**Background**

Families and small guesthouses want a dry, shaded outdoor dining room that stands all year and keeps most mosquitoes off the table. We want to sell them a freestanding double-roof hardtop gazebo with a steel roof, a wooden frame and netting, as a flat-packed kit. We make garden structures in wood and sheet metal, and expect to sell 2,000 a year.

**Goals**

- Clear floor between the posts of at least 5.0 x 2.7 m, for a long table and its chairs.
- Warm air escapes at the top through at least 0.5 m² of opening, sheltered from rain.
- Netting on all sides. One person can open it from inside or outside, to a width of at least 1.5 m on any side.
- Two places to hang a lamp of up to 8 kg each.
- Factory cost of no more than €1,200.

**Constraints**

- Everything, eaves included, fits a plot of 7 x 4 m. Local garden rules allow a height of 3.4 m.
- Snow: 0.4 kN/m² of plan area, without lasting bend.
- Wind: gusts of 25 m/s, on a lawn or on a slab.
- Outdoors all year, in rain and sun.
- The site supplies the ground fixings: 6 x 200 mm stakes in soil, or M8 anchors in a slab or deck. Each post must accept four of either.
- Four adults put it up with hand tools and ladders, without a hoist. No single piece weighs more than 20 kg.
- No piece is longer than 2,400 mm, the length of our pallets. The kit weighs no more than 450 kg.
- A dedicated press tool pays for itself only from about 5,000 copies of a piece a year.

## Design

**What the brief loads onto the frame**

The eaves come out at 6,146 x 3,546 mm, or 21.8 m². Snow is then 21.8 x 0.4 = 8.7 kN, and I set the strength test at 10 kN. A gust of 25 m/s has a pressure of 0.613 x 25² = 383 Pa. Over the plan that lifts with 8.3 kN, and perhaps 11 kN from a bad direction. Uplift therefore matters as much as snow.

**Decisions**

1. **Six posts.** With four, the long beams span 5,795 mm between post centres. Under their share of snow, 0.25 kN/m, two 28 x 130 mm cedar boards would sag about 45 mm. A post at mid-span cuts that to about 3 mm. Eight posts would leave bays 1,810 mm wide, and their gathered nets would open only about 1,200 mm.

2. **Solid cedar posts, 125 mm square.** A post holds 0.125² x 2.169 = 0.034 m³. In cedar, at 370 kg/m³, that is 12.5 kg. In pine, at 520, it would pass as a piece, at 18 kg, but six would add 30 kg and take the kit over its limit. So would cedar posts 140 mm square, which add 6 x 370 x 2.169 x (0.14² - 0.125²) = 19 kg. At a corner, the M10 bolts of the two beams pass through the post's middle, so they sit 60 mm apart in height. Screws and bolts in the wood are stainless, because cedar attacks zinc.

3. **Feet that keep end grain dry.** Each post stands on four embossed bosses, 11 mm above the ground, over a 20 mm drain hole. Four tabs, folded up from a welded shoe, take eight screws. The plate has four 7 mm holes for stakes and four 9 mm holes for anchors. A polypropylene cover slides down over it.

4. **Beams in two staggered layers.** A 6 m beam must come in pieces. Outer and inner boards are half-lapped at different places, so one whole board always passes a joint. On the longest span, 3.2 m at the gazebo's ends, it alone bears 0.25 x 3.2² / 8 = 0.32 kNm, about 4 MPa. Steel covers hold the corners and outer splices. Twelve 45-degree braces stop the frame from swaying and leave the bays open.

5. **One roof section on all four sides.** Equal pitch puts each hip at 45 degrees in plan. The ridge is 2,600 mm long, exactly five panel widths of 520 mm, so the long and short sides share their panels: seven shapes make all 38 lower panels. A ridge that isn't a whole number of panels long would need separate shapes for the ends. The pitches are 24 degrees below and 21 above. At 35 degrees on both, the top would reach about 3.58 m, over the limit.

6. **Short eaves with gutters.** Eaves 400 mm beyond the posts would make the roof 4,120 mm wide, too wide for the plot. Mine reach about 110 mm, and an aluminium eave bar combines panel support, gutter and a trim that hides the sheet's sharp ends.

7. **A deep top frame round the opening.** It spans 3,676 mm from hip to hip. Snow on a strip 1.15 m wide gives 0.4 x 1.15 x 3.676² / 8 = 0.78 kNm, if spread evenly. A 30 x 1.5 mm steel tube (section modulus 1,550 mm³) would see 500 MPa. A two-cell 6063-T6 extrusion, 45 mm wide and 90 mm deep at its outer face, does the job. Its top follows the roof's slope, and its walls thicken to 8 mm where M6 screws are tapped. The weakest section is the 500 mm sleeve that joins its halves at mid-span: it has about 12,500 mm³ and sees 62 MPa. Were the whole load to come in at the struts, 1,318 mm from each end, it would bear 0.845 x 1.318 = 1.11 kNm, or 89 MPa, against the alloy's proof strength of about 160. Three cross tubes hold the long sides apart.

8. **The upper roof.** Four legs in sockets at the lower hips' heads and four struts on the top frame carry it. Its trim overhangs the lower panels' top edges by 172 mm. The narrowest gap, square to the slope and above the ribs, is 76 mm. Along 10.6 m of eaves that gives 0.8 m².

9. **Thin sheet, closely supported.** Panels are 0.5 mm prepainted galvanised steel with 15 mm ribs. Two rows of purlins keep the screw rows 410 to 440 mm apart up the slope. Sheet of 0.7 mm would add 1.6 kg/m², some 40 kg over the roof's 25 m², before ribs and laps. Each lower panel but the last on a side has a flange screwed down to the purlins or rafters, and the next panel's rib covers those screws.

10. **Nets on rings.** Each bay has two nets, joined by a zip with a pull on each face. They hang on acetal rings on a 16 mm square rail. The net pulls 31 mm below the rail's middle, so a 40 mm sleeve jams only at a friction of 40 / (2 x 31) = 0.65. A 20 mm sleeve would jam at 0.32, too near that of a dirty rail.

11. **Lamp hooks.** Two 6 mm steel rods screw into rivet nuts under the ridge, with locknuts. An 8 kg lamp hangs 18 mm off the stem: 78 x 18 = 1,400 Nmm, about 130 MPa in the thread's core.

**Making 2,000 kits with the cost in view**

- Cedar goes only where it is seen or takes the nets' rails. The rafters and hips are stock steel tube, sawn, drilled, welded in jigs and powder-coated.
- One end plate serves 30 places in a kit, 60,000 a year, so it earns a die. The ridge fork, at 4,000 a year, is laser-cut and folded.
- All 60 panels share one rib die and are then trimmed. One profile keeps tooling low.
- Frame, eave, ridge and hip-cap sections are extruded. Threads are masked from the powder coat.
- Base covers, eave ends, apex covers and rings are injection-moulded. Ring and cover keep draft for release.
- Cloth is cut from the roll and sewn, with doubled headings for the eyelets.
- Bought: fasteners, zips, netting, buckles, eyelets and rubber washers.

**Putting it up**

1. Fix the plates to the ground, screw in the posts and slide the covers down before any beam blocks their way. Drill slab anchors before the posts stand. On a lawn, cast the footings first and let them harden.
2. Join the beam boards, lift and bolt the beams, and fit the braces.
3. Bolt the lower hips to their feet. Add the top frame, cross tubes, rafters and lower eave bars.
4. Build the upper frame and eaves, then lay and cap its panels while the lower roof is still open for ladders.
5. Screw in the purlins. Lay the lower panels, each over its neighbour's rib, then fit the crests and hip caps.
6. Hang rails and nets, and strap the nets to the posts.

**Verdicts, and what stays open**

The model that follows doesn't have the seals against mosquitoes and rain, the vent's mesh, the zips' long handles or the lawn's footings asked for below, and can't be released without them.

- Clear floor: met, 5,618 x 3,018 mm between base covers, for 5,000 x 2,700.
- Plot and height: met, 6,146 x 3,546 mm on 7,000 x 4,000, and 3,104 mm under 3,400.
- Vent: met, 0.8 m² for 0.5, sheltered by the 172 mm overhang.
- Net opening: met by ring travel, 2,030 mm at the narrowest bay, for 1,500; the bulk of the folded cloth is to be tested.
- Nets on all sides, with a zip pull on each face: met. Opening by one person: not shown. The pull must rise to 2.09 m to part the nets, above a short adult's reach, so it needs a long, stiff handle.
- Most mosquitoes kept off the table: missed. The hems end 2 mm above a level floor, because a gap of 70 mm would let mosquitoes in all round. But a 32 mm slot stays open between rails and beams, some 4 cm² over a base cover's shoulder at the foot of each net, the roof vent has no mesh, and the lower panels' hollow ribs are open at both ends. Foam fillers must close the ribs. A brush strip on the beams must reach across to the headings, the nets' edges must follow the covers' shoulders, and the top frame's 4 m² opening (3.69 x 1.09 m) needs mesh, slit for the lamps' chains. How the strip passes the twelve braces and the rings' hooks, and how the mesh is held, has to be worked out.
- Lamps: to be tested.
- Snow: to be tested. At 10 kN I estimate up to 175 MPa in the hips and 160 MPa in the ridge splice. That is about the proof strength of 6063-T6, the extrusions' alloy, and over a dining table it is no margin. The splice is therefore of 6082-T6 aluminium, which is as stiff but has a proof strength of 250 MPa, and so 250 / 160 = 1.56 in hand. The hips have the least, 235 / 175 = 1.34, and I watch them first.
- Wind on a slab: to be tested, with M8 anchors.
- Wind on a lawn: missed. Weight gives 4.3 kN and 24 stakes perhaps 2.3 kN, against at least 8.3 kN. Stakes alone suit about 19 m/s, so on a lawn every post must be anchored in a concrete footing. Its weight has to be worked out for 11 kN with a margin. The brief has the site supply only stakes or anchors, so the client must be asked who digs and casts the footings; the answer isn't in yet.
- Ground fixings: met, four holes for each kind at every post.
- Longest piece: met, a 2,169 mm post, for 2,400.
- Heaviest piece: met, a 12.5 kg post, for 20.
- Kit mass: not shown. I estimate 441 kg of the 450 allowed. With posts 140 mm square it would be 441 + 19 = 460 kg. Hollow posts of that size would save weight too, but need gluing, and blocks behind every screw. The seals, the zips' handles and the vent's mesh come on top of the 441 kg, so close to the limit that the first kit must be weighed before release, and lightened if it is over.
- Erection by four adults: to be tested. Cut sheet edges call for gloves.
- Weather: to be tested. The narrow hip caps aren't sealed, so driven rain can seep in until foam strips fill the gap under their lips, and gutter joints drip outside the beams.
- Cost: not costed, so €1,200 isn't shown. Materials, bought parts, labour and tooling have to be added up first. The shared panels, end plates and stock tube serve it.
- Headroom is 2,048 mm under the splice covers. Posts 100 mm shorter would leave 1,948 mm, and a very tall guest who forgot to stoop would walk into steel.
- The base cover's inside corners are rounded to at least 2 mm. The ring's thick section needs watching in the first mouldings.

design.py (build123d, millimetres) builds the pieces and their assembly, and ends with product, the parts list, where each made piece names the folder of its shop programs. Its other words: joins: how the copies of a body hold; cables: drawn only; order: each copy with the way it comes from, and how far; show: about six seconds of the product at work; stands: false if it is held, hung or bolted down; mounted: what a wall, door or bench holds; carries: the load of its use; yearly: how many are made in a year; spec: the ratings, loads, sizes and flows of such a product. Part 1 of 2:

FILE: design.py
"""Double-roof hardtop gazebo, 12 x 20 ft: cedar frame, steel roof, mosquito nets."""
from math import asin, atan, cos, degrees, inf, radians, sin, sqrt, tan
from typing import NamedTuple

from build123d import *


# All four sides have one cross-section. A size that ends in _D is a distance outward from the ridge.
LONG, SHORT = 1300, 0  # half the ridge's length, as seen from a long and from a short side
R2 = sqrt(2)

# Posts and feet
POST, POST_D, POST_R = 125, 1597.5, 3
PLATE, PLATE_T, DRAIN = 177, 3, 20  # base plate
TAB_W, TAB_H, TAB_HOLES, TAB_HOLE_Z = 90, 56, (-14, 14), 46  # the shoe that is welded on it
STAND, STAND_H, STAND_GRID = 24, 6, 65  # four bosses in the shoe keep the end grain out of the wet
STAKE_HOLE, ANCHOR_HOLE, STAKE_GRID = 7, 9, 149  # for the site's own fixings: 6 mm stakes in soil, M8 anchors in a slab
COVER, COVER_SKIRT, COVER_H, COVER_WALL, COVER_PLAY, DRAFT = 177, 56, 84, 2.5, 1.5, 1.5

# Beams and braces
BOARD, BOARD_R, BEAM_H, BEAM_Z = 28, 2, 130, 2050
FACE_D = POST_D + POST / 2  # where posts and beams meet
BEAM_D, BEAM_MID, TOP = FACE_D + 2 * BOARD, BEAM_Z + BEAM_H / 2, BEAM_Z + BEAM_H
ROWS = LOW, HIGH = -30, 30  # rows of bolts and screws, about the beam's middle
LAP, MITRE_GAP = 60, 2
SPLICES = {LONG: (-1015, 1015), SHORT: (0,)}  # half laps of the outer boards
INNER_LAPS = {LONG: (-1560, 0, 1560), SHORT: (-700, 700)}
LAYER_SCREWS = {LONG: (200, 650, 900, 1130, 1560, 2050, 2650), SHORT: (120, 300, 700, 1000, 1380)}
CORNER_COVER, SPLICE_COVER = 205, 80
SPLICE_LEG, SPLICE_PLAY = 30, 1.5
BRACE_W, BRACE_T, BRACE_RUN, BRACE_LAP = 100, 30, 380, 50
BRACE_HOLES, BRACE_HOLE_IN = (20, 80), 25  # from the brace's point; from the shoulder

# Steel fittings and roof frame
T, BRACKET_H, BRACKET_W, BRACKET_R = 2, 32, 84, 3
BRACKET_HOLES, BRACKET_DROP = (-30, 30), 18  # the holes lie this far under the roof's plane
CORNER_CUT, CORNER_WING, CORNER_HOLES = 26, 114, (76, 102)  # from the corner, along each side
HEAD_H = 60  # the bracket at a lower hip's head, which carries the top frame
TUBE, WALL = 30, 1.5
RAFTERS = {LONG: (-1730, -520, 520, 1730), SHORT: (-430, 430)}
UPPER_RAFTERS, CROSS_TUBES = RAFTERS[LONG][1:3], (-610, 0, 610)
PURLIN, PURLIN_WALL, PURLIN_ROWS, PURLIN_PLAY = 20, 1.2, (380, 820), 3
PURLIN_SCREW = 15  # from each end, where it is screwed into its seat
SEAT_W, SEAT_L, HIP_SEAT_L, HIP_PURLIN_BACK = 26, 30, 60, 22
HIP_FOOT_T, HIP_FOOT_L, HIP_FOOT_W = 3, 140, 20
HIP_FOOT_SCREWS, HIP_BOLTS = ((-50, -2), (50, -2)), (-40, 40)
FRAME_D, FRAME_W, FRAME_H, FRAME_BACK, ALU = 590, 45, 90, 52, 2  # the top frame spans from hip to hip, under snow and uplift
SPLICE_L, SPLICE_WALL, SPLICE_HOLES, CELL_PLAY = 500, 4, (50, 200), 0.5  # a sleeve in the frame's lower cell
RIDGE_H, RIDGE_SPLICE, RIDGE_SPLICE_HOLES = 44, (300, 40, 15), (60, 120)
PLUG_L, PLUG_W, PLUG_T, PLUG_HOLES, PLUG_OUT = 150, 40, 8, (40, 100), 4  # it stands out of the ridge bar, to clear its weld
GROOVE, LIP_D, LIP_T = 17, 29, 2.5  # the ridge bar's grooves take the top edges of the upper panels
SOCKET_L, SOCKET_HOLE, LEG, LEG_IN = 96, 78, 25, 60
FORK_W, FORK_H, FORK_L, FORK_HOLES = 36, 30, 100, (-35, 35)  # two bolts make a stiff knee of strut and rafter
RIDGE_FLAT, FORK_WING, FORK_HOLE, FORK_DROP, HIP_START = 14, 56, 42, 40, 22
HOOK_X, HOOK_ROD, HOOK_R, HOOK_STEM, HOOK_TIP, HOOK_THREAD, HOOK_IN = 900, 6, 18, 70, 15, 30, 16

# Eaves, panels and caps
EAVE_W, EAVE_H, EAVE_BOX = 36, 36, 36  # the eave bar's floor, its back, and the slope on which the panels lie
TRIM_H, TRIM_LEAN, TRIM_LIP = 40, 24, 7  # its face leans outward, and a lip turns in over the panels' ends
EAVE_BACK, EAVE_SCREW, EAVE_HOLE = 8, 30, 8  # the bars end short of the corner; the panels' screws stand behind the trim
GUTTER_DRAIN, GUTTER_D, FLOOR_SCREW_D, FLOOR_EDGE = 7, 30.5, 14, 4  # in and under the bar's floor, from its back
JOINT_W, JOINT_T, JOINT_HOLES = 50, 1, (-12, 12)
END_WING, END_WALL, END_PLAY, END_RIM, END_SCREW, SPOUT = 28, 2, 0.5, 1.5, 18, 12  # the end piece at each corner of the eaves
PANEL, SHEET, PANEL_R, DRIP = 520, 0.5, 1.5, 39
RIB_H, RIB_TOP, MID_RIB_TOP, FLANK = 15, 16, 10, 60
BEAD_H, BEAD_TOP = 3.5, 22
LAP_PLAY, LAP_CUT, HIP_GAP, RIDGE_GAP, FRAME_LAP = 0.6, 3, 7, 9, 32
CROWN, STEEP, FLANGE, FLANGE_SCREW = 4, 75, 14, 6.5  # the rib that lies under drops to a flange, which is screwed down
LAP_SCREW, SCREW_UP = 75, 20  # each side of a lap; from the edge of the top frame
TILT, TILT_DRAW = 1.8, 18  # an upper panel goes this far into the ridge's groove, tilted to clear the trim
CLAMP_L, CLAMP_W, CLAMP_T = 176, 20, 1.5  # on the top frame
SLOT_L, SLOT_W, CORNER_SCREW = 12, 7, 300  # the slots lie under the clamps
CAP_W, CAP_TOP, CAP_T, CAP_RISE, NOTCH_PLAY = 76, 20, 0.6, 22, 2  # the ridge cap's shoulders lie CAP_RISE over the roof's plane
CAP_GAP, RIDGE_SCREWS = 0.5, (50, 660, 1270)
SEAM_W, SEAM_OVER, SEAM_TOP_D = 20, 20, 18  # a hip cap is a narrow strip; how far it passes the eave, and where it meets the apex
CREST_W, CREST_H, CREST_D = 34, 38, (605, 740)  # the raised piece at the head of a lower hip
STEM, STEM_SCREW_L, STEM_PILOT = 8, 16, 17  # both stand on a stem in the seam, which is screwed from below
RIDGE_LAP, APEX, APEX_T = 80, 56, 2  # how far the covers reach over the joints of the caps
SEAL, SEAL_T, SEAL_SQUEEZE = 14, 2, 0.4  # under each screw that stands in the rain

# Nets
RAIL, RAIL_WALL, RAIL_Z, RAIL_GAP, RAIL_SHORT, RAIL_HOLE = 16, 1.2, 2125, 5, 30, 35
BLOCK_W, BLOCK_H, BLOCK_T, HEAD_HOLE = 24, 60, 32, 10  # between rail and beam
NET_D = FACE_D - BLOCK_T - RAIL / 2
HALF_BAY = {LONG: (LONG + POST_D - POST) / 2, SHORT: POST_D - POST / 2}
BAYS = {LONG: (-(LONG + POST_D) / 2, (LONG + POST_D) / 2), SHORT: (0,)}
RINGS = {LONG: 6, SHORT: 7}  # on each rail
RING_L, RING_PLAY, RING_WALL, RING_DRAFT = 40, 0.5, 3, 0.6
EAR_T, EAR_BAR, EAR_H, EAR_W, EAR_LIP, EAR_GAP = 7, 4, 19, 8, 4.5, 8  # a ring's hook
EYE, EYE_PUNCH, EYE_RIM, EYE_FLANGE, EYE_EDGE = 12, 12.6, 21.5, 0.8, 22  # eyelets
NET_Z, HEM, BAND, HEADING, TAPE, TUCK = 2, 130, 100, 60, 28, 12  # the hems pass beside the base covers
CLOTH, MESH_T, ZIP = 0.5, 1, 3
SLIDER_W, SLIDER_H, SLIDER_T, SLIDER_WEB = 12, 24, 4, 1
MESH, THREAD = 55, 5
STRAP_W, STRAP_T, STRAP_Z = 30, 1, (180, 1885)
STRAP_OFF, STRAP_SEAM, STRAP_SLOT = 8, 40, (3, 32)  # it stands off the post's faces, to pass through the nets' edges
CORD, BOW_Z, BOW_LOOP, BOW_TAIL = 6, 945, 26, 55
BUCKLE_W, BUCKLE_H, BUCKLE_BAR = 22, 39, 4

# Screws that cut their own thread: diameter, clearance hole, pilot hole
TINY, STOUT, SMALL, HEAVY, COACH = (4.2, 4.8, 3.3), (4.8, 5.5, 3.8), (5, 5.5, 3.5), (8, 9, 5.5), (10, 11, 7)
TAB_SCREW_L, FOOT_SCREW_L, RAIL_SCREW_L, BRACE_SCREW_L, TIP_ROOM = 40, 50, 70, 65, 1
# The roof is bolted with M6 socket screws, which a hex key turns where no driver has room
M6, M6_CORE, M6_HOLE, M6_SLACK, KEY_HOLE, M10_HOLE, WASHER_T = 6, 5, 6.6, 7, 11, 11, 2
PAD_W, PAD_T = 12, 8  # an extrusion's wall, where it is tapped M6
RIVET_NUT_HOLE, RIVET_NUT_FLANGE = 9, 1.5


class Tier(NamedTuple):
    """A roof's plane: it rises at pitch from the eave bar's back edge (d, z) up to top_d."""
    d: float
    z: float
    pitch: float
    top_d: float

    def height(self, d):
        return self.z + (self.d - d) * tan(radians(self.pitch))

    def up(self, d):
        """The distance up the slope from the eave to d."""
        return (self.d - d) / cos(radians(self.pitch))

    @property
    def slope(self):
        return Pos(0, -self.d, self.z) * Rot(self.pitch, 0, 0)

    @property
    def hip_pitch(self):
        return degrees(atan(tan(radians(self.pitch)) / R2))

    def hip_top(self, s):
        """The height of a hip rafter's top face, s along the diagonal."""
        return self.height((s + TUBE / 2) / R2)

    def hip_middle(self, s):
        return self.hip_top(s) - TUBE / 2 / cos(radians(self.hip_pitch))

    @property
    def seam(self):
        """x runs down a hip rafter's top face, from under the ridge's end."""
        return Pos(0, 0, self.height(0)) * Rot(0, self.hip_pitch, 0) * Pos(0, 0, -TUBE / 2 * sin(radians(self.hip_pitch)))

    def along_seam(self, d):
        return round(d * R2 / cos(radians(self.hip_pitch)))


LOWER = Tier(BEAM_D + T, TOP + 36, 24, FRAME_D - FRAME_LAP)
UPPER = Tier(LOWER.d - 2 * PANEL, 2816, 21, RIDGE_GAP)
# What covers each hip: its tier, its two ends, and its screws, all as distances from the ridge
HIP_CAPS = {"Hip crest": (LOWER, CREST_D, (635, 710)),
            "Lower hip cap": (LOWER, (CREST_D[1], LOWER.d + SEAM_OVER), (790, 1140, 1490)),
            "Upper hip cap": (UPPER, (SEAM_TOP_D, UPPER.d + SEAM_OVER), (110, 500))}
FRAME_Z = LOWER.height(FRAME_D)
INSIDE_D, INSIDE_Z = FRAME_D - FRAME_W, FRAME_Z - 2  # screws in the top frame's inner face
STRUT_D, STRUT_Z = INSIDE_D - T - TUBE / 2, INSIDE_Z - BRACKET_H / 2
HEAD_S = (FRAME_D + T / 2 - CORNER_CUT / 2) * R2  # the flat of the hip's head bracket, along the diagonal
SOCKET_S, SOCKET_Z = HEAD_S - (T + TUBE) / 2, FRAME_Z - BRACKET_DROP - BRACKET_H / 2
LEG_S, LEG_Z = SOCKET_S - (TUBE - 2 * T - LEG) / 2, SOCKET_Z + SOCKET_L - LEG_IN
RIDGE_L, RIDGE_Z = LONG - T / 2, UPPER.height(FRAME_W / 2) - RIDGE_H  # its underside
FORK_FLAT, FORK_Z = (TUBE + T) / R2, UPPER.height(0) - FORK_DROP
CELL_TOP = -BRACKET_DROP - PAD_W / 2 - ALU  # of the frame's lower cell
RIDGE_SEAT = CAP_RISE / cos(radians(UPPER.pitch)) - CAP_TOP / 2 * tan(radians(UPPER.pitch))  # the ridge bar's top, over the ridge
POST_Z = PLATE_T + T + STAND_H
EAR_Z = -RAIL / 2 - RING_PLAY - EAR_BAR - EAR_H  # the floor of a ring's hook
EYE_Z = RAIL_Z + EAR_Z + 0.45 - sqrt(EYE ** 2 - EAR_T ** 2) / 2
TAPE_Z = PLATE_T + COVER_H + 2
NET_TOP = EYE_Z + EYE_EDGE
ZIP_RUN = round(NET_TOP - NET_Z - SLIDER_H)

OUT, IN, RIGHT, DOWN = Rot(90, 0, 0), Rot(-90, 0, 0), Rot(0, 90, 0), Rot(180, 0, 0)
ON_FLOOR, HANGING = (Align.CENTER, Align.CENTER, Align.MIN), (Align.CENTER, Align.CENTER, Align.MAX)


# ---- Features that many pieces share ----

def drill(places, d, depth):
    if places:
        with Locations(*places):
            Hole(d / 2, depth)


def bolt_holes(seats, size, wall, shank=M6_HOLE, head=KEY_HOLE):
    """A bolt's head passes through the far wall and seats inside the near one, so that it clamps solid metal."""
    drill(seats, shank, 2 * wall)
    drill([seat * Pos(0, 0, size - 2 * wall) for seat in seats], head, 2 * wall)


def cut_at(point, keep):
    """A straight cut through point; what lies toward keep stays."""
    split(bisect_by=Plane(point, z_dir=keep))


def tube_section(w, h, wall):
    with BuildSketch() as section:
        RectangleRounded(w, h, 2 * wall)
        RectangleRounded(w - 2 * wall, h - 2 * wall, wall, mode=Mode.SUBTRACT)
    return section.sketch


def channel_section(w, h):
    with BuildSketch() as section:
        Rectangle(w, h, align=(Align.CENTER, Align.MIN))
        with Locations((0, T)):
            Rectangle(w - 2 * T, h, align=(Align.CENTER, Align.MIN), mode=Mode.SUBTRACT)
    return section.sketch


def extruded_section(outline, voids, pads):
    """pads: the places on the outline where screws go in, with y outward."""
    with BuildSketch() as section:
        Polygon(*outline, align=None)
        for void in voids:
            Polygon(*void, align=None, mode=Mode.SUBTRACT)
        for pad in pads:
            with Locations(pad):
                Rectangle(PAD_W, PAD_T, align=(Align.CENTER, Align.MAX))
    return section.sketch


def tap(places):
    drill(places, M6, PAD_T + 1)


def bar(section, start, end, z=0):
    """A length of stock along x."""
    with BuildPart() as stock:
        with BuildSketch(Plane.YZ.offset(start)):
            with Locations((0, z)):
                add(section)
        extrude(amount=end - start)
    return stock.part


def folded(line, t, start, end, plane=Plane.YZ, r=None, corner=0):
    """Sheet folded along its middle line, to an inside radius of one thickness unless r is given."""
    with BuildPart() as sheet:
        with BuildSketch(plane.offset(start)):
            with BuildLine():
                FilletPolyline(*line, radius=(r or t) + t / 2)
            trace(line_width=t)
        extrude(amount=end - start, dir=plane.z_dir)
        if corner:
            fillet(sheet.edges().filter_by(lambda e: abs(e.length - t) < 1e-4), corner)
    return sheet.part


def draped(start, heading, runs, t, height):
    """Cloth that stands on the floor. runs: straight lengths, and turns as (radius, degrees to the left)."""
    with BuildPart() as cloth:
        with BuildSketch():
            with BuildLine():
                for run in runs:
                    edge = JernArc(start, heading, *run) if isinstance(run, tuple) else Line(start, Vector(start) + Vector(heading) * run)
                    start, heading = edge @ 1, edge % 1
            trace(line_width=t)
        extrude(amount=height, dir=(0, 0, 1))
    return cloth.part


def sloping_tube(run, pitch):
    """Square tube with its top on z = 0, cut plumb at both ends for a fall of pitch along x."""
    a = radians(pitch)
    with BuildPart() as tube:
        add(bar(tube_section(TUBE, TUBE, WALL), -TUBE, run / cos(a) + TUBE, -TUBE / 2))
        cut_at((0, 0, 0), (cos(a), 0, sin(a)))
        cut_at((run / cos(a), 0, 0), (-cos(a), 0, -sin(a)))
    return tube.part


def mirrored(xs):
    return sorted({sign * x for x in xs for sign in (-1, 1)})


def rib(x, top, h, z):
    foot = top / 2 + h / tan(radians(FLANK))
    return [(x - foot, z), (x - top / 2, z + h), (x + top / 2, z + h), (x + foot, z)]


# ---- Posts and feet ----

TAB_SCREWS = [Rot(0, 0, a) * Pos(x, -POST / 2, TAB_HOLE_Z) * OUT for a in (0, 90, 180, 270) for x in TAB_HOLES]
BRACE_Z, BRACE_PILOT = BEAM_Z - BRACE_RUN, BRACE_SCREW_L - BRACE_T / 2 + TIP_ROOM


def make_post(corner):
    front = Pos(0, -POST / 2)
    with BuildPart() as post:
        with BuildSketch(Plane.XY.offset(POST_Z)):
            RectangleRounded(POST, POST, POST_R)
        extrude(amount=TOP - POST_Z)
        drill(TAB_SCREWS, SMALL[2], TAB_SCREW_L)
        for face, way, bolts in [(front, -1, [HIGH]), (Rot(0, 0, 90) * front, 1, [LOW])] if corner else \
                [(front, -1, ROWS), (front, 1, [])]:
            drill([face * Pos(way * (POST / 2 - BRACE_HOLE_IN), 0, BRACE_Z + z) * OUT for z in BRACE_HOLES], HEAVY[2], BRACE_PILOT)
            drill([face * Pos(0, 0, BEAM_MID + z) * OUT for z in bolts], M10_HOLE, POST)
            if corner:
                drill([face * Pos(0, 0, BEAM_MID - bolts[0]) * OUT], COACH[2], 45)
        if corner:
            drill([Rot(0, 0, -45) * Pos(x, y, TOP) for x, y in HIP_FOOT_SCREWS], COACH[2], 98)
    return post.part


def make_base_plate():
    with BuildPart() as plate:
        with BuildSketch():
            RectangleRounded(PLATE, PLATE, 2 * BRACKET_R)
            Circle(DRAIN / 2, mode=Mode.SUBTRACT)
            with GridLocations(STAKE_GRID, STAKE_GRID, 2, 2):
                Circle(STAKE_HOLE / 2, mode=Mode.SUBTRACT)
            with PolarLocations(STAKE_GRID / 2, 4):
                Circle(ANCHOR_HOLE / 2, mode=Mode.SUBTRACT)
        extrude(amount=PLATE_T)
    return plate.part


def make_shoe(bosses=True):
    """A cross whose four arms are folded up as tabs; they lie on the post, and spring to its planed size."""
    face, z, floor = POST / 2 + T / 2, PLATE_T + T / 2, POST - 6 * T
    tabs = folded([(-face, PLATE_T + TAB_H), (-face, z), (face, z), (face, PLATE_T + TAB_H)], T, -TAB_W / 2, TAB_W / 2, corner=BRACKET_R)
    with BuildPart() as shoe:
        with BuildSketch(Plane.XY.offset(PLATE_T)):
            RectangleRounded(floor, floor, BRACKET_R)
        extrude(amount=T)
        with PolarLocations(0, 2, 0, 180):
            add(tabs)
        for level, mode in ((PLATE_T + T, Mode.ADD), (PLATE_T, Mode.SUBTRACT)) if bosses else ():
            with Locations((0, 0, level)), GridLocations(STAND_GRID, STAND_GRID, 2, 2):
                Cone(STAND / 2 + STAND_H, STAND / 2, STAND_H, align=ON_FLOOR, mode=mode)
        drill([Pos()], DRAIN, POST_Z)
        drill(TAB_SCREWS, SMALL[1], 2 * T)
    return shoe.part


def cover_shell(inside):
    """The base cover's outer or inner skin, as a solid."""
    skirt, mouth = COVER - 2 * COVER_SKIRT * tan(radians(DRAFT)), POST + 2 * COVER_PLAY
    w = 2 * COVER_WALL
    levels = [(0, COVER - w), (COVER_SKIRT - 1, skirt - w), (COVER_H - 2, mouth + 0.2), (COVER_H, mouth)] if inside \
        else [(0, COVER), (COVER_SKIRT, skirt), (COVER_H, mouth + 3)]
    with BuildPart() as shell:
        for z, size in levels:
            with BuildSketch(Plane.XY.offset(z)):
                RectangleRounded(size, size, POST_R if inside else POST_R + 2)
        loft(ruled=True)
        fillet(shell.edges().filter_by_position(Axis.Z, COVER_SKIRT - 2, COVER_SKIRT + 1), 2 if inside else 4)
    return shell.part


def make_base_cover():
    with BuildPart() as cover:
        add(cover_shell(False))
        add(cover_shell(True), mode=Mode.SUBTRACT)
    return cover.part


# ---- Beams and braces ----

def posts_of(half):
    return [-half - POST_D, *([0] if half else []), half + POST_D]


def knees(half):
    """Each brace of a side: its post, and the way it points."""
    return [(x, way) for x in posts_of(half) for way in (-1, 1) if x * way <= 0]


def rail_screws(half):
    return [x + dx for x in BAYS[half] for dx in mirrored(rail_holes(half))]


def brace_screws(half):
    return [x + way * (POST / 2 + BRACE_RUN - dx) for x, way in knees(half) for dx in BRACE_HOLES]


def board_span(half, outer, i):
    """Where a board begins and ends along its side: the middles of its laps, or the points of its mitres."""
    end = half + (BEAM_D if outer else FACE_D + BOARD) - MITRE_GAP
    return [-end, *(SPLICES if outer else INNER_LAPS)[half], end][i:i + 2]


def board_laps(half, outer, i):
    return [x for x in board_span(half, outer, i) if abs(x) < half + POST_D]

def make_board(half, outer, i):
    """Board i of a beam's outer or inner layer; even ones lose their outer half at the laps."""
    (a, b), laps = board_span(half, outer, i), board_laps(half, outer, i)
    inner_face = BOARD / 2

    def places(xs, zs=ROWS):
        return [Pos(x, inner_face, z) * IN for x in xs for z in zs if a - LAP / 2 < x < b + LAP / 2]

    with BuildPart() as board:
        with BuildSketch(Plane.YZ.offset(a - LAP / 2)):
            RectangleRounded(BOARD, BEAM_H, BOARD_R)
        extrude(amount=b - a + LAP)
        for x, way in (a, 1), (b, -1):
            if x in laps:
                with Locations((x, BOARD / 2 * (1 if i % 2 else -1))):
                    Box(LAP, BOARD, BEAM_H, mode=Mode.SUBTRACT)
            else:
                cut_at((x, -BOARD / 2, 0), (way, -1, 0))
        drill(places(posts_of(half)), M10_HOLE, BOARD)
        drill(places(brace_screws(half), [BRACE_HOLE_IN - BEAM_H / 2]), HEAVY[2], BRACE_PILOT - outer * BOARD)
        drill(places(rail_screws(half), [RAIL_Z - BEAM_MID]), SMALL[2], RAIL_SCREW_L - BLOCK_T + TIP_ROOM - outer * BOARD)
        drill(places(SPLICES[half]), HEAVY[1 if outer else 2], BOARD)
        if outer:
            drill(places(mirrored(LAYER_SCREWS[half])), SMALL[2], 24)
            feet = [Pos(x + dx, 0, BEAM_H / 2) for x in RAFTERS[half] for dx in BRACKET_HOLES if a < x < b]
            drill(feet, SMALL[2], FOOT_SCREW_L - T + TIP_ROOM)
        else:
            with Locations(*places(mirrored(LAYER_SCREWS[half]))):
                CounterSinkHole(SMALL[1] / 2, SMALL[0], BOARD, 90)
    return board.part

def make_brace(way):
    """Grain along x, the long edge on y = 0; half laps on opposite faces take post and beam."""
    heel, point = BRACE_RUN / R2, BRACE_LAP / R2
    end = [(heel, 0), (heel + point, point), (heel + 2 * point - BRACE_W, BRACE_W)]
    with BuildPart() as brace:
        with BuildSketch():
            Polygon(*end, *[(-x, y) for x, y in reversed(end)], align=None)
        extrude(amount=BRACE_T / 2, both=True)
        for e in -1, 1:
            shoulder = Pos(e * heel, 0) * Rot(0, 0, e * 45)
            with Locations(shoulder * Pos(e * BRACE_W, 0, way * e * BRACE_T / 2)):
                Box(2 * BRACE_W, 4 * BRACE_W, BRACE_T, mode=Mode.SUBTRACT)
            drill([shoulder * Pos(e * BRACE_HOLE_IN, y) for y in BRACE_HOLES], HEAVY[1], BRACE_T)
    return brace.part


def make_corner_cover():
    leg = CORNER_COVER - T / 2
    with BuildPart() as cover:
        add(folded([(-leg, 0), (0, 0), (0, leg)], T, -BEAM_H / 2, BEAM_H / 2, Plane.XY, corner=BRACKET_R))
        bolt = BEAM_D + T / 2 - POST_D
        drill([p for z in ROWS for p in (Pos(-bolt, 0, z) * OUT, Pos(0, bolt, z) * RIGHT)], M10_HOLE, T)
    return cover.part


def make_splice_cover():
    y, z = BOARD + T / 2, -(BEAM_H + T) / 2
    with BuildPart() as cover:
        add(folded([(-y, BEAM_H / 2), (-y, z), (y + SPLICE_PLAY, z), (y + SPLICE_PLAY, z + SPLICE_LEG)], T,
                   -SPLICE_COVER / 2, SPLICE_COVER / 2, corner=BRACKET_R))
        drill([Pos(0, -y, z) * OUT for z in ROWS], HEAVY[1], T)
    return cover.part


# ---- Roof frame ----

FOOT_SCREW_D = BEAM_D - BOARD / 2  # close to the rafter's end, so that uplift has little lever on the screws


def make_end_plate():
    with BuildPart() as plate:
        with BuildSketch():
            RectangleRounded(BRACKET_W, BRACKET_H, BRACKET_R)
            with Locations(*[(x, 0) for x in BRACKET_HOLES]):
                Circle(M6_SLACK / 2, mode=Mode.SUBTRACT)
        extrude(amount=T)
    return plate.part


def make_rafter_foot():
    """Lies on the beam; its upstand carries the eave bars."""
    z = LOWER.z - BRACKET_DROP - TOP
    with BuildPart() as foot:
        add(folded([(-T / 2, z + BRACKET_H / 2), (-T / 2, T / 2), (2 * BOARD, T / 2)], T, -BRACKET_W / 2, BRACKET_W / 2,
                   corner=BRACKET_R))
        drill([Pos(x, 0, z) * OUT for x in BRACKET_HOLES], M6_SLACK, 2 * T)
        drill([Pos(x, BEAM_D - FOOT_SCREW_D) for x in BRACKET_HOLES], SMALL[1], 2 * T)
    return foot.part


def wing_holes(flat, distances):
    """Places on the middle plane of a winged bracket, looking to its hollow side."""
    return [Pos(0, e * flat) * Rot(0, 0, e * 135) * Pos(x, 0) * (IN if e > 0 else OUT) for e in (-1, 1) for x in distances]


def winged_bracket(flat, wing, distances, h=BRACKET_H):
    """A flat of 2 x flat across y, with two wings folded back by 45 degrees toward -x."""
    x, y = -wing / R2, flat + wing / R2
    with BuildPart() as bracket:
        add(folded([(x, -y), (0, -flat), (0, flat), (x, y)], T, BRACKET_H / 2 - h, BRACKET_H / 2, Plane.XY, corner=BRACKET_R))
        drill(wing_holes(flat, distances), M6_SLACK, T)
    return bracket.part


CORNER_FLAT, CORNER_WING_HOLES = CORNER_CUT / R2, [x - CORNER_CUT for x in CORNER_HOLES]


def make_corner_bracket(h=BRACKET_H):
    return winged_bracket(CORNER_FLAT, CORNER_WING - CORNER_CUT, CORNER_WING_HOLES, h)


def make_ridge_fork():
    return winged_bracket(FORK_FLAT, FORK_WING, [FORK_HOLE])


def make_hip_foot():
    """An angle on the corner post's top, bolted to the side of the hip."""
    t, y, fall = HIP_FOOT_T, (TUBE + HIP_FOOT_T) / 2, tan(radians(LOWER.hip_pitch))
    z = LOWER.hip_middle(POST_D * R2) - TOP
    with BuildPart() as foot:
        add(folded([(-HIP_FOOT_W, t / 2), (y, t / 2), (y, 2 * z)], t, -HIP_FOOT_L / 2, HIP_FOOT_L / 2))
        cut_at((0, 0, z + TUBE / 2 - t), (-fall, 0, -1))
        fillet(foot.edges().filter_by(lambda e: abs(e.length - t) < 1e-4), BRACKET_R)
        drill([Pos(x, y) for x, y in HIP_FOOT_SCREWS], COACH[1], 2 * t)
        drill([Pos(x, y, z - x * fall) * OUT for x in HIP_BOLTS], M6_HOLE, t)
    return foot.part


def rafter_place(tier):
    d = (FRAME_D if tier is LOWER else FRAME_W / 2) + T
    return Rot(0, 0, -90) * Pos(d, 0, tier.height(d)) * Rot(0, tier.pitch, 0), tier.d - T - d


def hip_place(tier):
    s = HEAD_S + T / 2 if tier is LOWER else HIP_START
    return Pos(s, 0, tier.hip_top(s)) * Rot(0, tier.hip_pitch, 0), eave_corner(tier) - T / 2 - s


def eave_corner(tier):
    return (tier.d - T / 2 - CORNER_CUT / 2) * R2


FORK_PLACE = UPPER.slope * Pos(0, UPPER.up(STRUT_D) - (TUBE + T) * tan(radians(UPPER.pitch)), -TUBE - T) * Rot(0, 0, 90)
FORK_BOLTS = [FORK_PLACE * Pos(x, TUBE / 2 - WALL, T + TUBE / 2) * OUT for x in FORK_HOLES]


def make_rafter(tier):
    place, run = rafter_place(tier)
    with BuildPart() as rafter:
        add(sloping_tube(run, tier.pitch))
        if tier is UPPER:
            bolt_holes([place.inverse() * p for p in FORK_BOLTS], TUBE, WALL)
        else:  # for a panel's flange; where none lies, they vent the welded tube
            drill([place.inverse() * LOWER.slope * Pos(FLANGE_SCREW, row) for row in PURLIN_ROWS], TINY[2], 2 * WALL)
    return rafter.part


def hip_bolts(tier, way=0):
    """The seats of the bolts that hold a lower hip to its foot, and an upper one to the ridge fork."""
    if tier is LOWER:
        return [Pos(s, TUBE / 2 - WALL, LOWER.hip_middle(s)) * OUT for s in (POST_D * R2 + x for x in HIP_BOLTS)]
    return [Pos(FORK_FLAT / R2 + FORK_HOLE, way * (TUBE / 2 - WALL), FORK_Z) * Rot(way * 90, 0, 0)]


def cap_screws(*names):
    """The seats of the screws that draw a hip's caps down, inside the hip's top wall."""
    return [tier.seam * Pos(tier.along_seam(d), 0, -WALL) * DOWN for tier, _, ds in map(HIP_CAPS.get, names) for d in ds]


def make_hip(tier, way=0):
    """way: the side of an upper hip that lies against the ridge fork."""
    place, run = hip_place(tier)
    with BuildPart() as hip:
        add(sloping_tube(run, tier.hip_pitch))
        bolt_holes([place.inverse() * p for p in hip_bolts(tier, way)], TUBE, WALL)
        caps = [name for name, sizes in HIP_CAPS.items() if sizes[0] is tier]
        bolt_holes([place.inverse() * p for p in cap_screws(*caps)], TUBE, WALL, TINY[1], HEAD_HOLE)
    return hip.part


def make_seat():
    with BuildPart() as seat:
        add(bar(channel_section(SEAT_W, PURLIN), 0, SEAT_L, -PURLIN - T))
        drill([Pos(PURLIN_PLAY + PURLIN_SCREW, 0, -PURLIN)], STOUT[1], T)
    return seat.part


def make_hip_seat(way):
    """Cut to lie against the side of a hip; way is the side of the slope that it is on."""
    a = radians(LOWER.pitch)
    with BuildPart() as seat:
        add(bar(channel_section(SEAT_W, PURLIN), -HIP_SEAT_L, HIP_SEAT_L, -PURLIN - T))
        cut_at((0, 0, 0), (-way, -cos(a), sin(a)))
        drill([Pos(-way * (HIP_PURLIN_BACK + PURLIN_SCREW), 0, -PURLIN)], STOUT[1], T)
    return seat.part


def hip_side(row):
    """How far beyond the ridge's end a row of purlins meets the hip."""
    return LOWER.d - row * cos(radians(LOWER.pitch)) - TUBE / R2


def purlin_screws(a, b):
    return [Pos(x, 0, -PURLIN - T) * DOWN for x in mirrored([(b - a) / 2 - PURLIN_SCREW])]


def make_purlin(half, a, b):
    """From a to b along a slope. The pilots for the panels' flanges are in pairs, so that it fits the left and the right."""
    middle = (a + b) / 2
    with BuildPart() as purlin:
        add(bar(tube_section(PURLIN, PURLIN, PURLIN_WALL), a - middle, b - middle, -PURLIN / 2))
        drill(purlin_screws(a, b), STOUT[2], 2 * T)
        drill([Pos(x + dx - middle, 0) for x in laps(half, LOWER) if a < x < b for dx in mirrored([FLANGE_SCREW])], TINY[2], T)
    return purlin.part


PURLIN_END = TUBE / 2 + PURLIN_PLAY
CORNER_PURLINS = "Lower corner purlin", "Upper corner purlin"
PURLINS = {"Side purlin": (LONG, RAFTERS[LONG][2] + PURLIN_END, RAFTERS[LONG][3] - PURLIN_END),
           "Middle purlin": (LONG, *mirrored([RAFTERS[LONG][2] - PURLIN_END])),
           "End purlin": (SHORT, *mirrored([RAFTERS[SHORT][1] - PURLIN_END])),
           **{name: (SHORT, RAFTERS[SHORT][1] + PURLIN_END, round(hip_side(row) - HIP_PURLIN_BACK, 1))
              for name, row in zip(CORNER_PURLINS, PURLIN_ROWS)}}


def frame_section():
    k, drop, far = tan(radians(LOWER.pitch)), ALU / cos(radians(LOWER.pitch)), FRAME_W - ALU
    outline = [(0, -FRAME_H), (FRAME_W, -FRAME_H), (FRAME_W, FRAME_W * k), (0, 0)]
    cells = [[(ALU, CELL_TOP + ALU), (far, CELL_TOP + ALU), (far, far * k - drop), (ALU, ALU * k - drop)],
             [(ALU, ALU - FRAME_H), (far, ALU - FRAME_H), (far, CELL_TOP), (ALU, CELL_TOP)]]
    return extruded_section(outline, cells, [Pos(0, -BRACKET_DROP) * Rot(0, 0, 90), Pos(FRAME_W, INSIDE_Z - FRAME_Z) * Rot(0, 0, -90),
                                             Rot(0, 0, LOWER.pitch) * Pos(SCREW_UP, 0)])


def frame_span(half, way):
    end = half + FRAME_D - FRAME_BACK
    return sorted((0, way * end)) if half else (-end, end)


def make_frame_tube(half, way=0):
    a, b = frame_span(half, way)

    def within(xs, dxs=(0,)):
        return [x + dx for x in xs for dx in dxs if a < x + dx < b]

    with BuildPart() as tube:
        add(bar(frame_section(), a, b))
        outside = within(RAFTERS[half], BRACKET_HOLES) + within(corner_screws(half, FRAME_D + T / 2))
        tap([Pos(x, 0, -BRACKET_DROP) * OUT for x in outside])
        tap([Rot(LOWER.pitch, 0, 0) * Pos(x, SCREW_UP) for x in within(laps(half, LOWER), mirrored([LAP_SCREW]))])
        if half:
            tap([Pos(x, FRAME_W, INSIDE_Z - FRAME_Z) * IN for x in within(CROSS_TUBES + UPPER_RAFTERS, BRACKET_HOLES)])
            drill([Pos(way * x, FRAME_W / 2, -FRAME_H) for x in SPLICE_HOLES], M6_SLACK, 2 * ALU)
    return tube.part


def splice_section():
    w, h = FRAME_W - 2 * ALU - CELL_PLAY, FRAME_H + CELL_TOP - ALU - CELL_PLAY
    with BuildSketch() as section:
        Rectangle(w, h, align=(Align.CENTER, Align.MIN))
        with Locations((0, PAD_T)):
            Rectangle(w - 2 * SPLICE_WALL, h - PAD_T - SPLICE_WALL, align=(Align.CENTER, Align.MIN), mode=Mode.SUBTRACT)
    return section.sketch


def make_splice():
    with BuildPart() as splice:
        add(bar(splice_section(), -SPLICE_L / 2, SPLICE_L / 2))
        tap([Pos(x, 0) for x in mirrored(SPLICE_HOLES)])
    return splice.part


def make_ridge_splice():
    with BuildPart() as splice:
        Box(*RIDGE_SPLICE, align=ON_FLOOR)
        drill([Pos(x, 0) for x in mirrored(RIDGE_SPLICE_HOLES)], M6, RIDGE_SPLICE[2])  # tapped
    return splice.part


def make_ridge_plug():
    with BuildPart() as plug:
        Box(PLUG_L, PLUG_W, PLUG_T, align=(Align.MAX, Align.CENTER, Align.MIN))
        drill([Pos(-x, 0) for x in PLUG_HOLES], M6, PLUG_T)  # tapped
    return plug.part


def make_cross_tube():
    return bar(tube_section(TUBE, TUBE, WALL), T - INSIDE_D, INSIDE_D - T)


def make_socket():
    with BuildPart() as socket:
        extrude(tube_section(TUBE, TUBE, T), SOCKET_L)
        bolt_holes([Pos(T - TUBE / 2, 0, SOCKET_HOLE) * RIGHT], TUBE, T)
    return socket.part


LEG_BOLT = Pos(WALL - LEG / 2, 0, SOCKET_Z + SOCKET_HOLE - LEG_Z) * RIGHT


def make_hip_leg():
    top = UPPER.hip_top(LEG_S) - TUBE / cos(radians(UPPER.hip_pitch)) - LEG_Z
    with BuildPart() as leg:
        extrude(tube_section(LEG, LEG, WALL), top + LEG)
        cut_at((0, 0, top), (-tan(radians(UPPER.hip_pitch)), 0, -1))
        bolt_holes([LEG_BOLT], LEG, WALL)
    return leg.part


def make_strut():
    top = FORK_PLACE.position.Z - STRUT_Z
    with BuildPart() as strut:
        extrude(tube_section(TUBE, TUBE, WALL), top + TUBE)
        cut_at((0, 0, top), (0, tan(radians(UPPER.pitch)), -1))
    return strut.part


def make_strut_fork():
    with BuildPart() as fork:
        add(bar(channel_section(FORK_W, FORK_H), -FORK_L / 2, FORK_L / 2))
        bolt_holes([Pos(x, FORK_W / 2 - T, T + TUBE / 2) * OUT for x in FORK_HOLES], FORK_W, T)
    return fork.part


def ridge_section():
    """A box whose shoulders carry the panels, and on it a head whose lips hold them down."""
    c, side, neck, top = cos(radians(UPPER.pitch)), FRAME_W / 2, RIDGE_FLAT / 2, UPPER.height(0) + RIDGE_SEAT - RIDGE_Z

    def over_roof(y, rise):
        return y, UPPER.height(y) + rise / c - RIDGE_Z

    outline = [(side, 0), (side, RIDGE_H), over_roof(neck, 0), over_roof(neck, GROOVE), over_roof(LIP_D, GROOVE),
               over_roof(LIP_D, GROOVE + LIP_T), (CAP_TOP / 2 - 1, top)]
    void = [(side - ALU, ALU), over_roof(side - ALU, -ALU), over_roof(neck - ALU, -ALU), (neck - ALU, top - PAD_T)]
    outline, void = (half + [(-y, z) for y, z in reversed(half)] for half in (outline, void))
    return extruded_section(outline, [void], [Pos(e * side, RIDGE_H - BRACKET_DROP) * Rot(0, 0, -e * 90) for e in (-1, 1)])


def make_ridge_bar():
    with BuildPart() as ridge:
        add(bar(ridge_section(), 0, RIDGE_L - PLUG_OUT))
        drill([Pos(x, 0) for x in RIDGE_SPLICE_HOLES + tuple(RIDGE_L - x for x in PLUG_HOLES)], M6_SLACK, 2 * ALU)
        drill([Pos(HOOK_X, 0)], RIVET_NUT_HOLE, 2 * ALU)
        tap([Pos(x, 0, UPPER.height(0) + RIDGE_SEAT - RIDGE_Z) for x in RIDGE_SCREWS])
        tap([Pos(UPPER_RAFTERS[1] + x, e * FRAME_W / 2, RIDGE_H - BRACKET_DROP) * OUT for x in BRACKET_HOLES for e in (-1, 1)])
    return ridge.part


def make_hook():
    with BuildPart() as hook:
        with BuildLine(Plane.XZ):
            Line((0, 0), (0, -HOOK_STEM))
            CenterArc((HOOK_R, -HOOK_STEM), HOOK_R, 180, 180)
            Line((2 * HOOK_R, -HOOK_STEM), (2 * HOOK_R, HOOK_TIP - HOOK_STEM))
        with BuildSketch():
            Circle(HOOK_ROD / 2)
        sweep()
    return hook.part


# ---- Eaves, panels and caps ----

def laps(half, tier):
    """Where the panels of a slope lap."""
    end = half + PANEL // 2 + (2 * PANEL if tier is LOWER else 0)
    return range(-end, end + 1, PANEL)


def corner_screws(half, d):
    return mirrored([half + d - x for x in CORNER_HOLES])


def eave_joints(half, tier):
    return RAFTERS[half] if tier is LOWER else UPPER_RAFTERS if half else ()


def trim_d(z, out=0):
    """How far the trim's face, or a skin that lies out beyond it, stands from the eave bar's back at height z."""
    return EAVE_W + out / cos(radians(TRIM_LEAN)) + (z + EAVE_H) * tan(radians(TRIM_LEAN))


def on_trim(inward, up):
    return tuple((Pos(-EAVE_W, -EAVE_H) * Rot(0, 0, TRIM_LEAN) * Pos(inward, up)).position)[:2]


def eave_section(tier):
    """A box under the panels' edge, a gutter, and a smooth trim that rises in front of the ribs' ends."""
    c, s, floor = cos(radians(tier.pitch)), sin(radians(tier.pitch)), ALU - EAVE_H

    def box(t):
        front = EAVE_BOX - t
        return [(-t, -t * (1 + s) / c), (t * s - front * c, -front * s - t * c), (-(front + floor * s) / c, floor)]

    trim = [on_trim(*p) for p in ((ALU, TRIM_H - ALU), (TRIM_LIP, TRIM_H - ALU), (TRIM_LIP, TRIM_H), (0, TRIM_H), (0, 0))]
    outline = [*box(0), (-trim_d(floor, -ALU), floor), *trim, (0, -EAVE_H)]
    pads = [Pos(0, -BRACKET_DROP) * Rot(0, 0, -90), Rot(0, 0, tier.pitch) * Pos(-EAVE_SCREW, 0)]
    return extruded_section(outline, [[*box(ALU), (-ALU, floor)]], pads)


def eave_span(half, tier, i):
    end = half + tier.d - EAVE_BACK
    return [-end, *eave_joints(half, tier), end][i:i + 2]


def panel_screws(half, tier):
    """At the eave: one each side of a lap, and one more in each corner panel."""
    xs = laps(half, tier)
    return [x + dx for x in xs for dx in (-LAP_SCREW, LAP_SCREW)] + mirrored([xs[-1] + CORNER_SCREW])


def floor_screws(half, tier):
    """Under the eave bars: two in each joint cover, and one in each end piece."""
    return [x + dx for x in eave_joints(half, tier) for dx in JOINT_HOLES] + mirrored([half + tier.d - END_SCREW])

def make_eave_bar(half, tier, i):
    a, b = eave_span(half, tier, i)

    def within(xs, dxs=(0,)):
        return [x + dx for x in xs for dx in dxs if a < x + dx < b]

    with BuildPart() as eave:
        add(bar(eave_section(tier), a + CAP_GAP, b - CAP_GAP))
        back = within(eave_joints(half, tier), BRACKET_HOLES) + within(corner_screws(half, tier.d - T / 2))
        tap([Pos(x, 0, -BRACKET_DROP) * IN for x in back])
        tap([Rot(tier.pitch, 0, 0) * Pos(x, -EAVE_SCREW) for x in within(panel_screws(half, tier))])
        drill([Pos(x, -FLOOR_SCREW_D, -EAVE_H) for x in within(floor_screws(half, tier))], TINY[2], 2 * ALU)
        drill([Pos(x, -GUTTER_D, -EAVE_H) for x in within(laps(half, tier), mirrored([PANEL / 4]))], GUTTER_DRAIN, ALU)
    return eave.part


def make_joint_cover():
    """Covers the joint of two eave bars and holds them in line."""
    out, z = 1.5 * JOINT_T, -EAVE_H - JOINT_T / 2
    with BuildPart() as cover:
        add(folded([(-FLOOR_EDGE, z), (-trim_d(z, out), z), on_trim(-out, TRIM_H)], JOINT_T, -JOINT_W / 2, JOINT_W / 2, corner=BRACKET_R))
        drill([Pos(x, -FLOOR_SCREW_D, z) for x in JOINT_HOLES], TINY[1], JOINT_T)
    return cover.part


TRIM_TOP = on_trim(0, TRIM_H)[1]
END_H = TRIM_TOP + EAVE_H + END_WALL


def end_form(inside):
    """The eave end piece's outer or inner skin as a solid, rim down; x and y run outward from the two eave bars' backs."""
    out, depth = (END_PLAY, END_H - END_WALL) if inside else (END_PLAY + END_WALL, END_H)
    levels, bevel = [(0, 0)] if inside else [(0, END_RIM), (END_RIM, END_RIM)], out * (R2 - 1)
    with BuildPart() as form:
        for z, down in levels + [(depth, depth)]:
            face, draft = trim_d(TRIM_TOP - down, out), (END_H - z) * tan(radians(2 * DRAFT))
            wing, edge = (-2 * END_WING, 0) if inside else (-END_WING - draft, FLOOR_EDGE - draft)
            side = [(edge, wing), (face, wing), (face, bevel)]
            with BuildSketch(Plane.XY.offset(z)):
                Polygon(*side, *[(y, x) for x, y in reversed(side)], (edge, edge), align=None)
        loft(ruled=True)
        if inside:
            fillet(form.edges().filter_by(lambda e: min(e.center().X + e.center().Y, e.center().Z) > END_WALL), END_PLAY)
    return form.part

def make_eave_end():
    """Closes the trim across a corner, and lets the two gutters out through a spout."""
    with BuildPart() as end:
        add(end_form(False))
        add(end_form(True), mode=Mode.SUBTRACT)
        drill([Pos(FLOOR_SCREW_D, FLOOR_SCREW_D, END_H)], SPOUT, END_WALL)
        drill([Pos(FLOOR_SCREW_D, -END_SCREW, END_H), Pos(-END_SCREW, FLOOR_SCREW_D, END_H)], TINY[1], END_WALL)
    return end.part


def panel_line():
    """Across a panel: the rib that laps over, bead, middle rib, bead, the rib that lies under, and its flange."""
    z, crown = SHEET / 2, PANEL - RIB_TOP / 2 + CROWN
    line = (rib(0, RIB_TOP + 2 * LAP_PLAY, RIB_H + SHEET, z) + rib(PANEL / 4, BEAD_TOP, BEAD_H, z)
            + rib(PANEL / 2, MID_RIB_TOP, RIB_H, z) + rib(3 * PANEL / 4, BEAD_TOP, BEAD_H, z)
            + rib(PANEL, RIB_TOP, RIB_H, z)[:2])
    return [(line[0][0] + LAP_CUT / tan(radians(FLANK)), z + LAP_CUT), *line[1:],
            (crown, z + RIB_H), (crown + RIB_H / tan(radians(STEEP)), z), (PANEL + FLANGE, z)]


def on_slope(tier, x, y, left, right):
    """Whether a screw at x, y has room between the hips that meet the ridge at left and right."""
    reach = tier.d - y * cos(radians(tier.pitch)) - FRAME_BACK
    return left - reach < x < right + reach


def make_panel(tier, left=-inf, right=inf):
    """x along the eave, y up the slope. left, right: where a hip that cuts the panel meets the ridge."""
    c, s = cos(radians(tier.pitch)), sin(radians(tier.pitch))

    def within(xs, ys):
        return [Pos(x, y) for x in xs for y in ys if on_slope(tier, x, y, left, right)]

    with BuildPart() as panel:
        add(folded(panel_line(), SHEET, -tier.up(tier.top_d), DRIP, Plane.XZ, PANEL_R))
        screws = [LAP_SCREW, PANEL - LAP_SCREW]
        for apex, way in (left, -1), (right, 1):
            if abs(apex) < inf:
                corner = apex + way * tier.d
                line = [(-PANEL / 4, 0), *panel_line(), (5 * PANEL / 4, 0)]  # ribs reach further than pans, so that the seam is plumb
                edge = [(x, (way * (corner - x) - HIP_GAP + z * s) / c) for x, z in line]
                with BuildSketch():
                    Polygon(*edge, (edge[-1][0], 2 * tier.d), (edge[0][0], 2 * tier.d), align=None)
                extrude(amount=2 * RIB_H, both=True, mode=Mode.SUBTRACT)
                if 0 < corner < PANEL:  # a corner panel: its point is clipped, and it has one more screw
                    cut_at((corner, 0, 0), (-way, 0, 0))
                    screws.append(PANEL / 2 + way * (CORNER_SCREW - PANEL / 2))
                if tier is LOWER:  # a notch for the leg of the upper hip
                    with Locations((apex + way * FRAME_D, tier.up(FRAME_D + T))):
                        Box(2 * FRAME_BACK, PANEL, 4 * RIB_H, align=(Align.CENTER, Align.MIN, Align.CENTER), mode=Mode.SUBTRACT)
        drill(within(screws, [-EAVE_SCREW]), EAVE_HOLE, 2 * SHEET)
        if tier is LOWER:
            drill(within([PANEL + FLANGE_SCREW], PURLIN_ROWS), TINY[1], 2 * SHEET)
            if slots := within(screws[:2], [tier.up(FRAME_D) + SCREW_UP]):
                with BuildSketch():
                    with Locations(*slots):
                        SlotOverall(SLOT_L, SLOT_W)
                extrude(amount=SHEET, mode=Mode.SUBTRACT)
    return panel.part


def make_clamp():
    z = SHEET + CLAMP_T / 2
    with BuildPart() as clamp:
        add(folded([(-CLAMP_L / 2, z), *rib(0, RIB_TOP + 4 * CLAMP_T, RIB_H + SHEET, z), (CLAMP_L / 2, z)], CLAMP_T,
                   -CLAMP_W / 2, CLAMP_W / 2, Plane.XZ, corner=BRACKET_R))
        drill([Pos(x, 0, z) for x in mirrored([LAP_SCREW])], M6_HOLE, CLAMP_T)
    return clamp.part


def ridge_cap(start, end, ribs, screws, layer=0):
    """A flat on the ridge bar, two shoulders, and two skirts that stand on the beads and are notched for the ribs.
    A cap of layer 1 lies on one of layer 0."""
    g, middle = radians(UPPER.pitch), (layer + 0.5) * CAP_T
    y, top = CAP_W / 2 + layer * 2 * CAP_T, RIDGE_SEAT + middle

    def over_roof(rise, y=y):
        return rise / cos(g) - y * tan(g)

    foot = over_roof(BEAD_H + SHEET, y - CAP_T / 2)
    half = [((over_roof(CAP_RISE + middle, 0) - top) / tan(g), top), (y, over_roof(CAP_RISE + middle)), (y, foot)]
    with BuildPart() as cover:
        add(folded([(-y, z) for y, z in reversed(half)] + half, CAP_T, start, end))
        with BuildSketch(Plane.XZ):
            for u in ribs:
                Polygon(*[(x, over_roof(rise)) for x, rise in rib(u, RIB_TOP + 4 * NOTCH_PLAY, GROOVE, 0)][::-1], align=None)
        extrude(amount=CAP_W, both=True, mode=Mode.SUBTRACT)
        drill([Pos(x, 0, top) for x in screws], M6_SLACK, CAP_T)
    return cover.part


def make_ridge_cap():
    return ridge_cap(CAP_GAP, LONG - CAP_GAP, range(0, LONG + 1, PANEL // 2), RIDGE_SCREWS)


def make_ridge_cover():
    """Laps over both ridge caps where they meet."""
    return ridge_cap(-RIDGE_LAP, RIDGE_LAP, [0], mirrored(RIDGE_SCREWS[:1]), layer=1)


def hip_cap_section(name):
    """A stem that stands on the hip, and two lips that hold the panels' ribs down. The crest has a box on them, which
    takes the water from the upper eaves' spout."""
    g, crest = asin(sin(radians(HIP_CAPS[name][0].pitch)) / R2), name == "Hip crest"
    w = (CREST_W if crest else SEAM_W) / 2

    def over_ribs(y, rise=0):
        return y, (RIB_H + 2 * SHEET + rise) / cos(g) + (TUBE / 2 - y) * tan(g)

    def both(half):
        return half + [(-y, z) for y, z in reversed(half)]

    top = [(w, CREST_H)] if crest else [over_ribs(w, ALU), over_ribs(STEM / 2, ALU)]
    outline = both([(STEM / 2, 0), over_ribs(STEM / 2), over_ribs(w), *top])
    void = both([over_ribs(STEM / 2, ALU), over_ribs(w - ALU, ALU), (w - ALU, CREST_H - ALU)])
    return extruded_section(outline, [void] * crest, [])


def make_hip_cap(name):
    tier, (a, b), screws = HIP_CAPS[name]
    with BuildPart() as cap:
        add(bar(hip_cap_section(name), tier.along_seam(a) + CAP_GAP, tier.along_seam(b) - CAP_GAP))
        drill([Pos(tier.along_seam(d), 0) for d in screws], TINY[2], STEM_PILOT)
    return cap.part


def apex_form(rise):
    """All that lies less than rise over the ridge cap, hipped at its end; x runs out from there."""
    reach, drop = 3 * APEX, 3 * APEX * tan(radians(UPPER.pitch))
    flat = CAP_TOP / 2 + (CAP_T + rise) * tan(radians(UPPER.pitch / 2))
    with BuildPart() as form:
        for z, w in (-drop, flat + reach), (0, flat):
            with BuildSketch(Plane.XY.offset(RIDGE_SEAT + CAP_T + rise + z)):
                with Locations((-reach, 0)):
                    Rectangle(reach + w, 2 * w, align=(Align.MIN, Align.CENTER))
        loft(ruled=True)
    return form.part


def make_apex_cover():
    """Laps over the ridge cap and both hip caps."""
    with BuildPart() as cover:
        with BuildSketch():
            RectangleRounded(2 * APEX, 2 * APEX, APEX / 2)
        extrude(amount=APEX, both=True)
        add(apex_form(APEX_T), mode=Mode.INTERSECT)
        add(apex_form(0), mode=Mode.SUBTRACT)
        drill([Pos(RIDGE_SCREWS[-1] - LONG, 0)], M6_SLACK, APEX)
    return cover.part


# ---- Nets: x runs from the middle of a bay to a post ----

def make_rail(half):
    with BuildPart() as rail:
        add(bar(tube_section(RAIL, RAIL, RAIL_WALL), RAIL_GAP, HALF_BAY[half] - RAIL_SHORT))
        drill([Pos(x, 0) * OUT for x in rail_holes(half)], SMALL[1], RAIL)
        drill([Pos(x, RAIL / 2) * IN for x in rail_holes(half)], HEAD_HOLE, 2 * RAIL_WALL)  # the screw's head passes inside
    return rail.part


def make_block():
    with BuildPart() as block:
        Box(BLOCK_W, BLOCK_H, BLOCK_T, align=HANGING)
        Hole(SMALL[1] / 2)
    return block.part


def ring_bore():
    with BuildPart() as bore:
        with BuildSketch(Plane.XY.offset(RING_L / 2)):
            RectangleRounded(RAIL + 2 * RING_PLAY, RAIL + 2 * RING_PLAY, 2)
        extrude(amount=-RING_L, taper=-RING_DRAFT)
    return bore.part


def make_ring():
    """A sleeve that glides on the rail, long enough not to cock, with a hook for the net under its middle."""
    outside = RAIL + 2 * (RING_PLAY + RING_WALL)
    with BuildPart() as ring:
        with BuildSketch():
            with Locations((0, EAR_Z + EAR_H / 2)):
                SlotOverall(EAR_H + 2 * EAR_BAR, EAR_W + 2 * EAR_BAR, 90)
                SlotOverall(EAR_H, EAR_W, 90, mode=Mode.SUBTRACT)
            with Locations((0, EAR_Z + EAR_LIP)):
                Rectangle(RAIL, EAR_GAP, align=(Align.MIN, Align.MIN), mode=Mode.SUBTRACT)
        extrude(amount=EAR_T / 2, both=True, taper=RING_DRAFT)
        with BuildSketch():
            RectangleRounded(outside, outside, 2 + RING_WALL)
        extrude(amount=RING_L / 2, both=True, taper=RING_DRAFT)
        add(ring_bore(), mode=Mode.SUBTRACT)
    return ring.part


def rail_holes(half):
    return RAIL_GAP + RAIL_HOLE, HALF_BAY[half] - RAIL_SHORT - RAIL_HOLE


def ring_places(half):
    """Where the hooks are; the first and the last ring lie against the rail's blocks."""
    a, b = rail_holes(half)
    first, last = a + (BLOCK_W + RING_L) / 2, b - (BLOCK_W + RING_L) / 2
    return [first + k * (last - first) / (RINGS[half] - 1) for k in range(RINGS[half])]


def binding(length, width, eyes=()):
    """Cloth folded double along x, to take the edge of the mesh."""
    with BuildPart() as cloth:
        with BuildSketch(Plane.YZ):
            with Locations((0, width)):
                SlotOverall(2 * width, MESH_T + 2 * CLOTH, 90)
                SlotOverall(2 * (width - CLOTH), MESH_T, 90, mode=Mode.SUBTRACT)
        extrude(amount=length)
        cut_at((0, 0, width), (0, 0, -1))
        drill([Pos(x, 0, z) * OUT for x, z in eyes], EYE_PUNCH, 2 * MESH_T)
    return cloth.part


def net_width(half):
    return HALF_BAY[half] - BAND - TAPE


def make_hem(half):
    return binding(net_width(half), HEM)
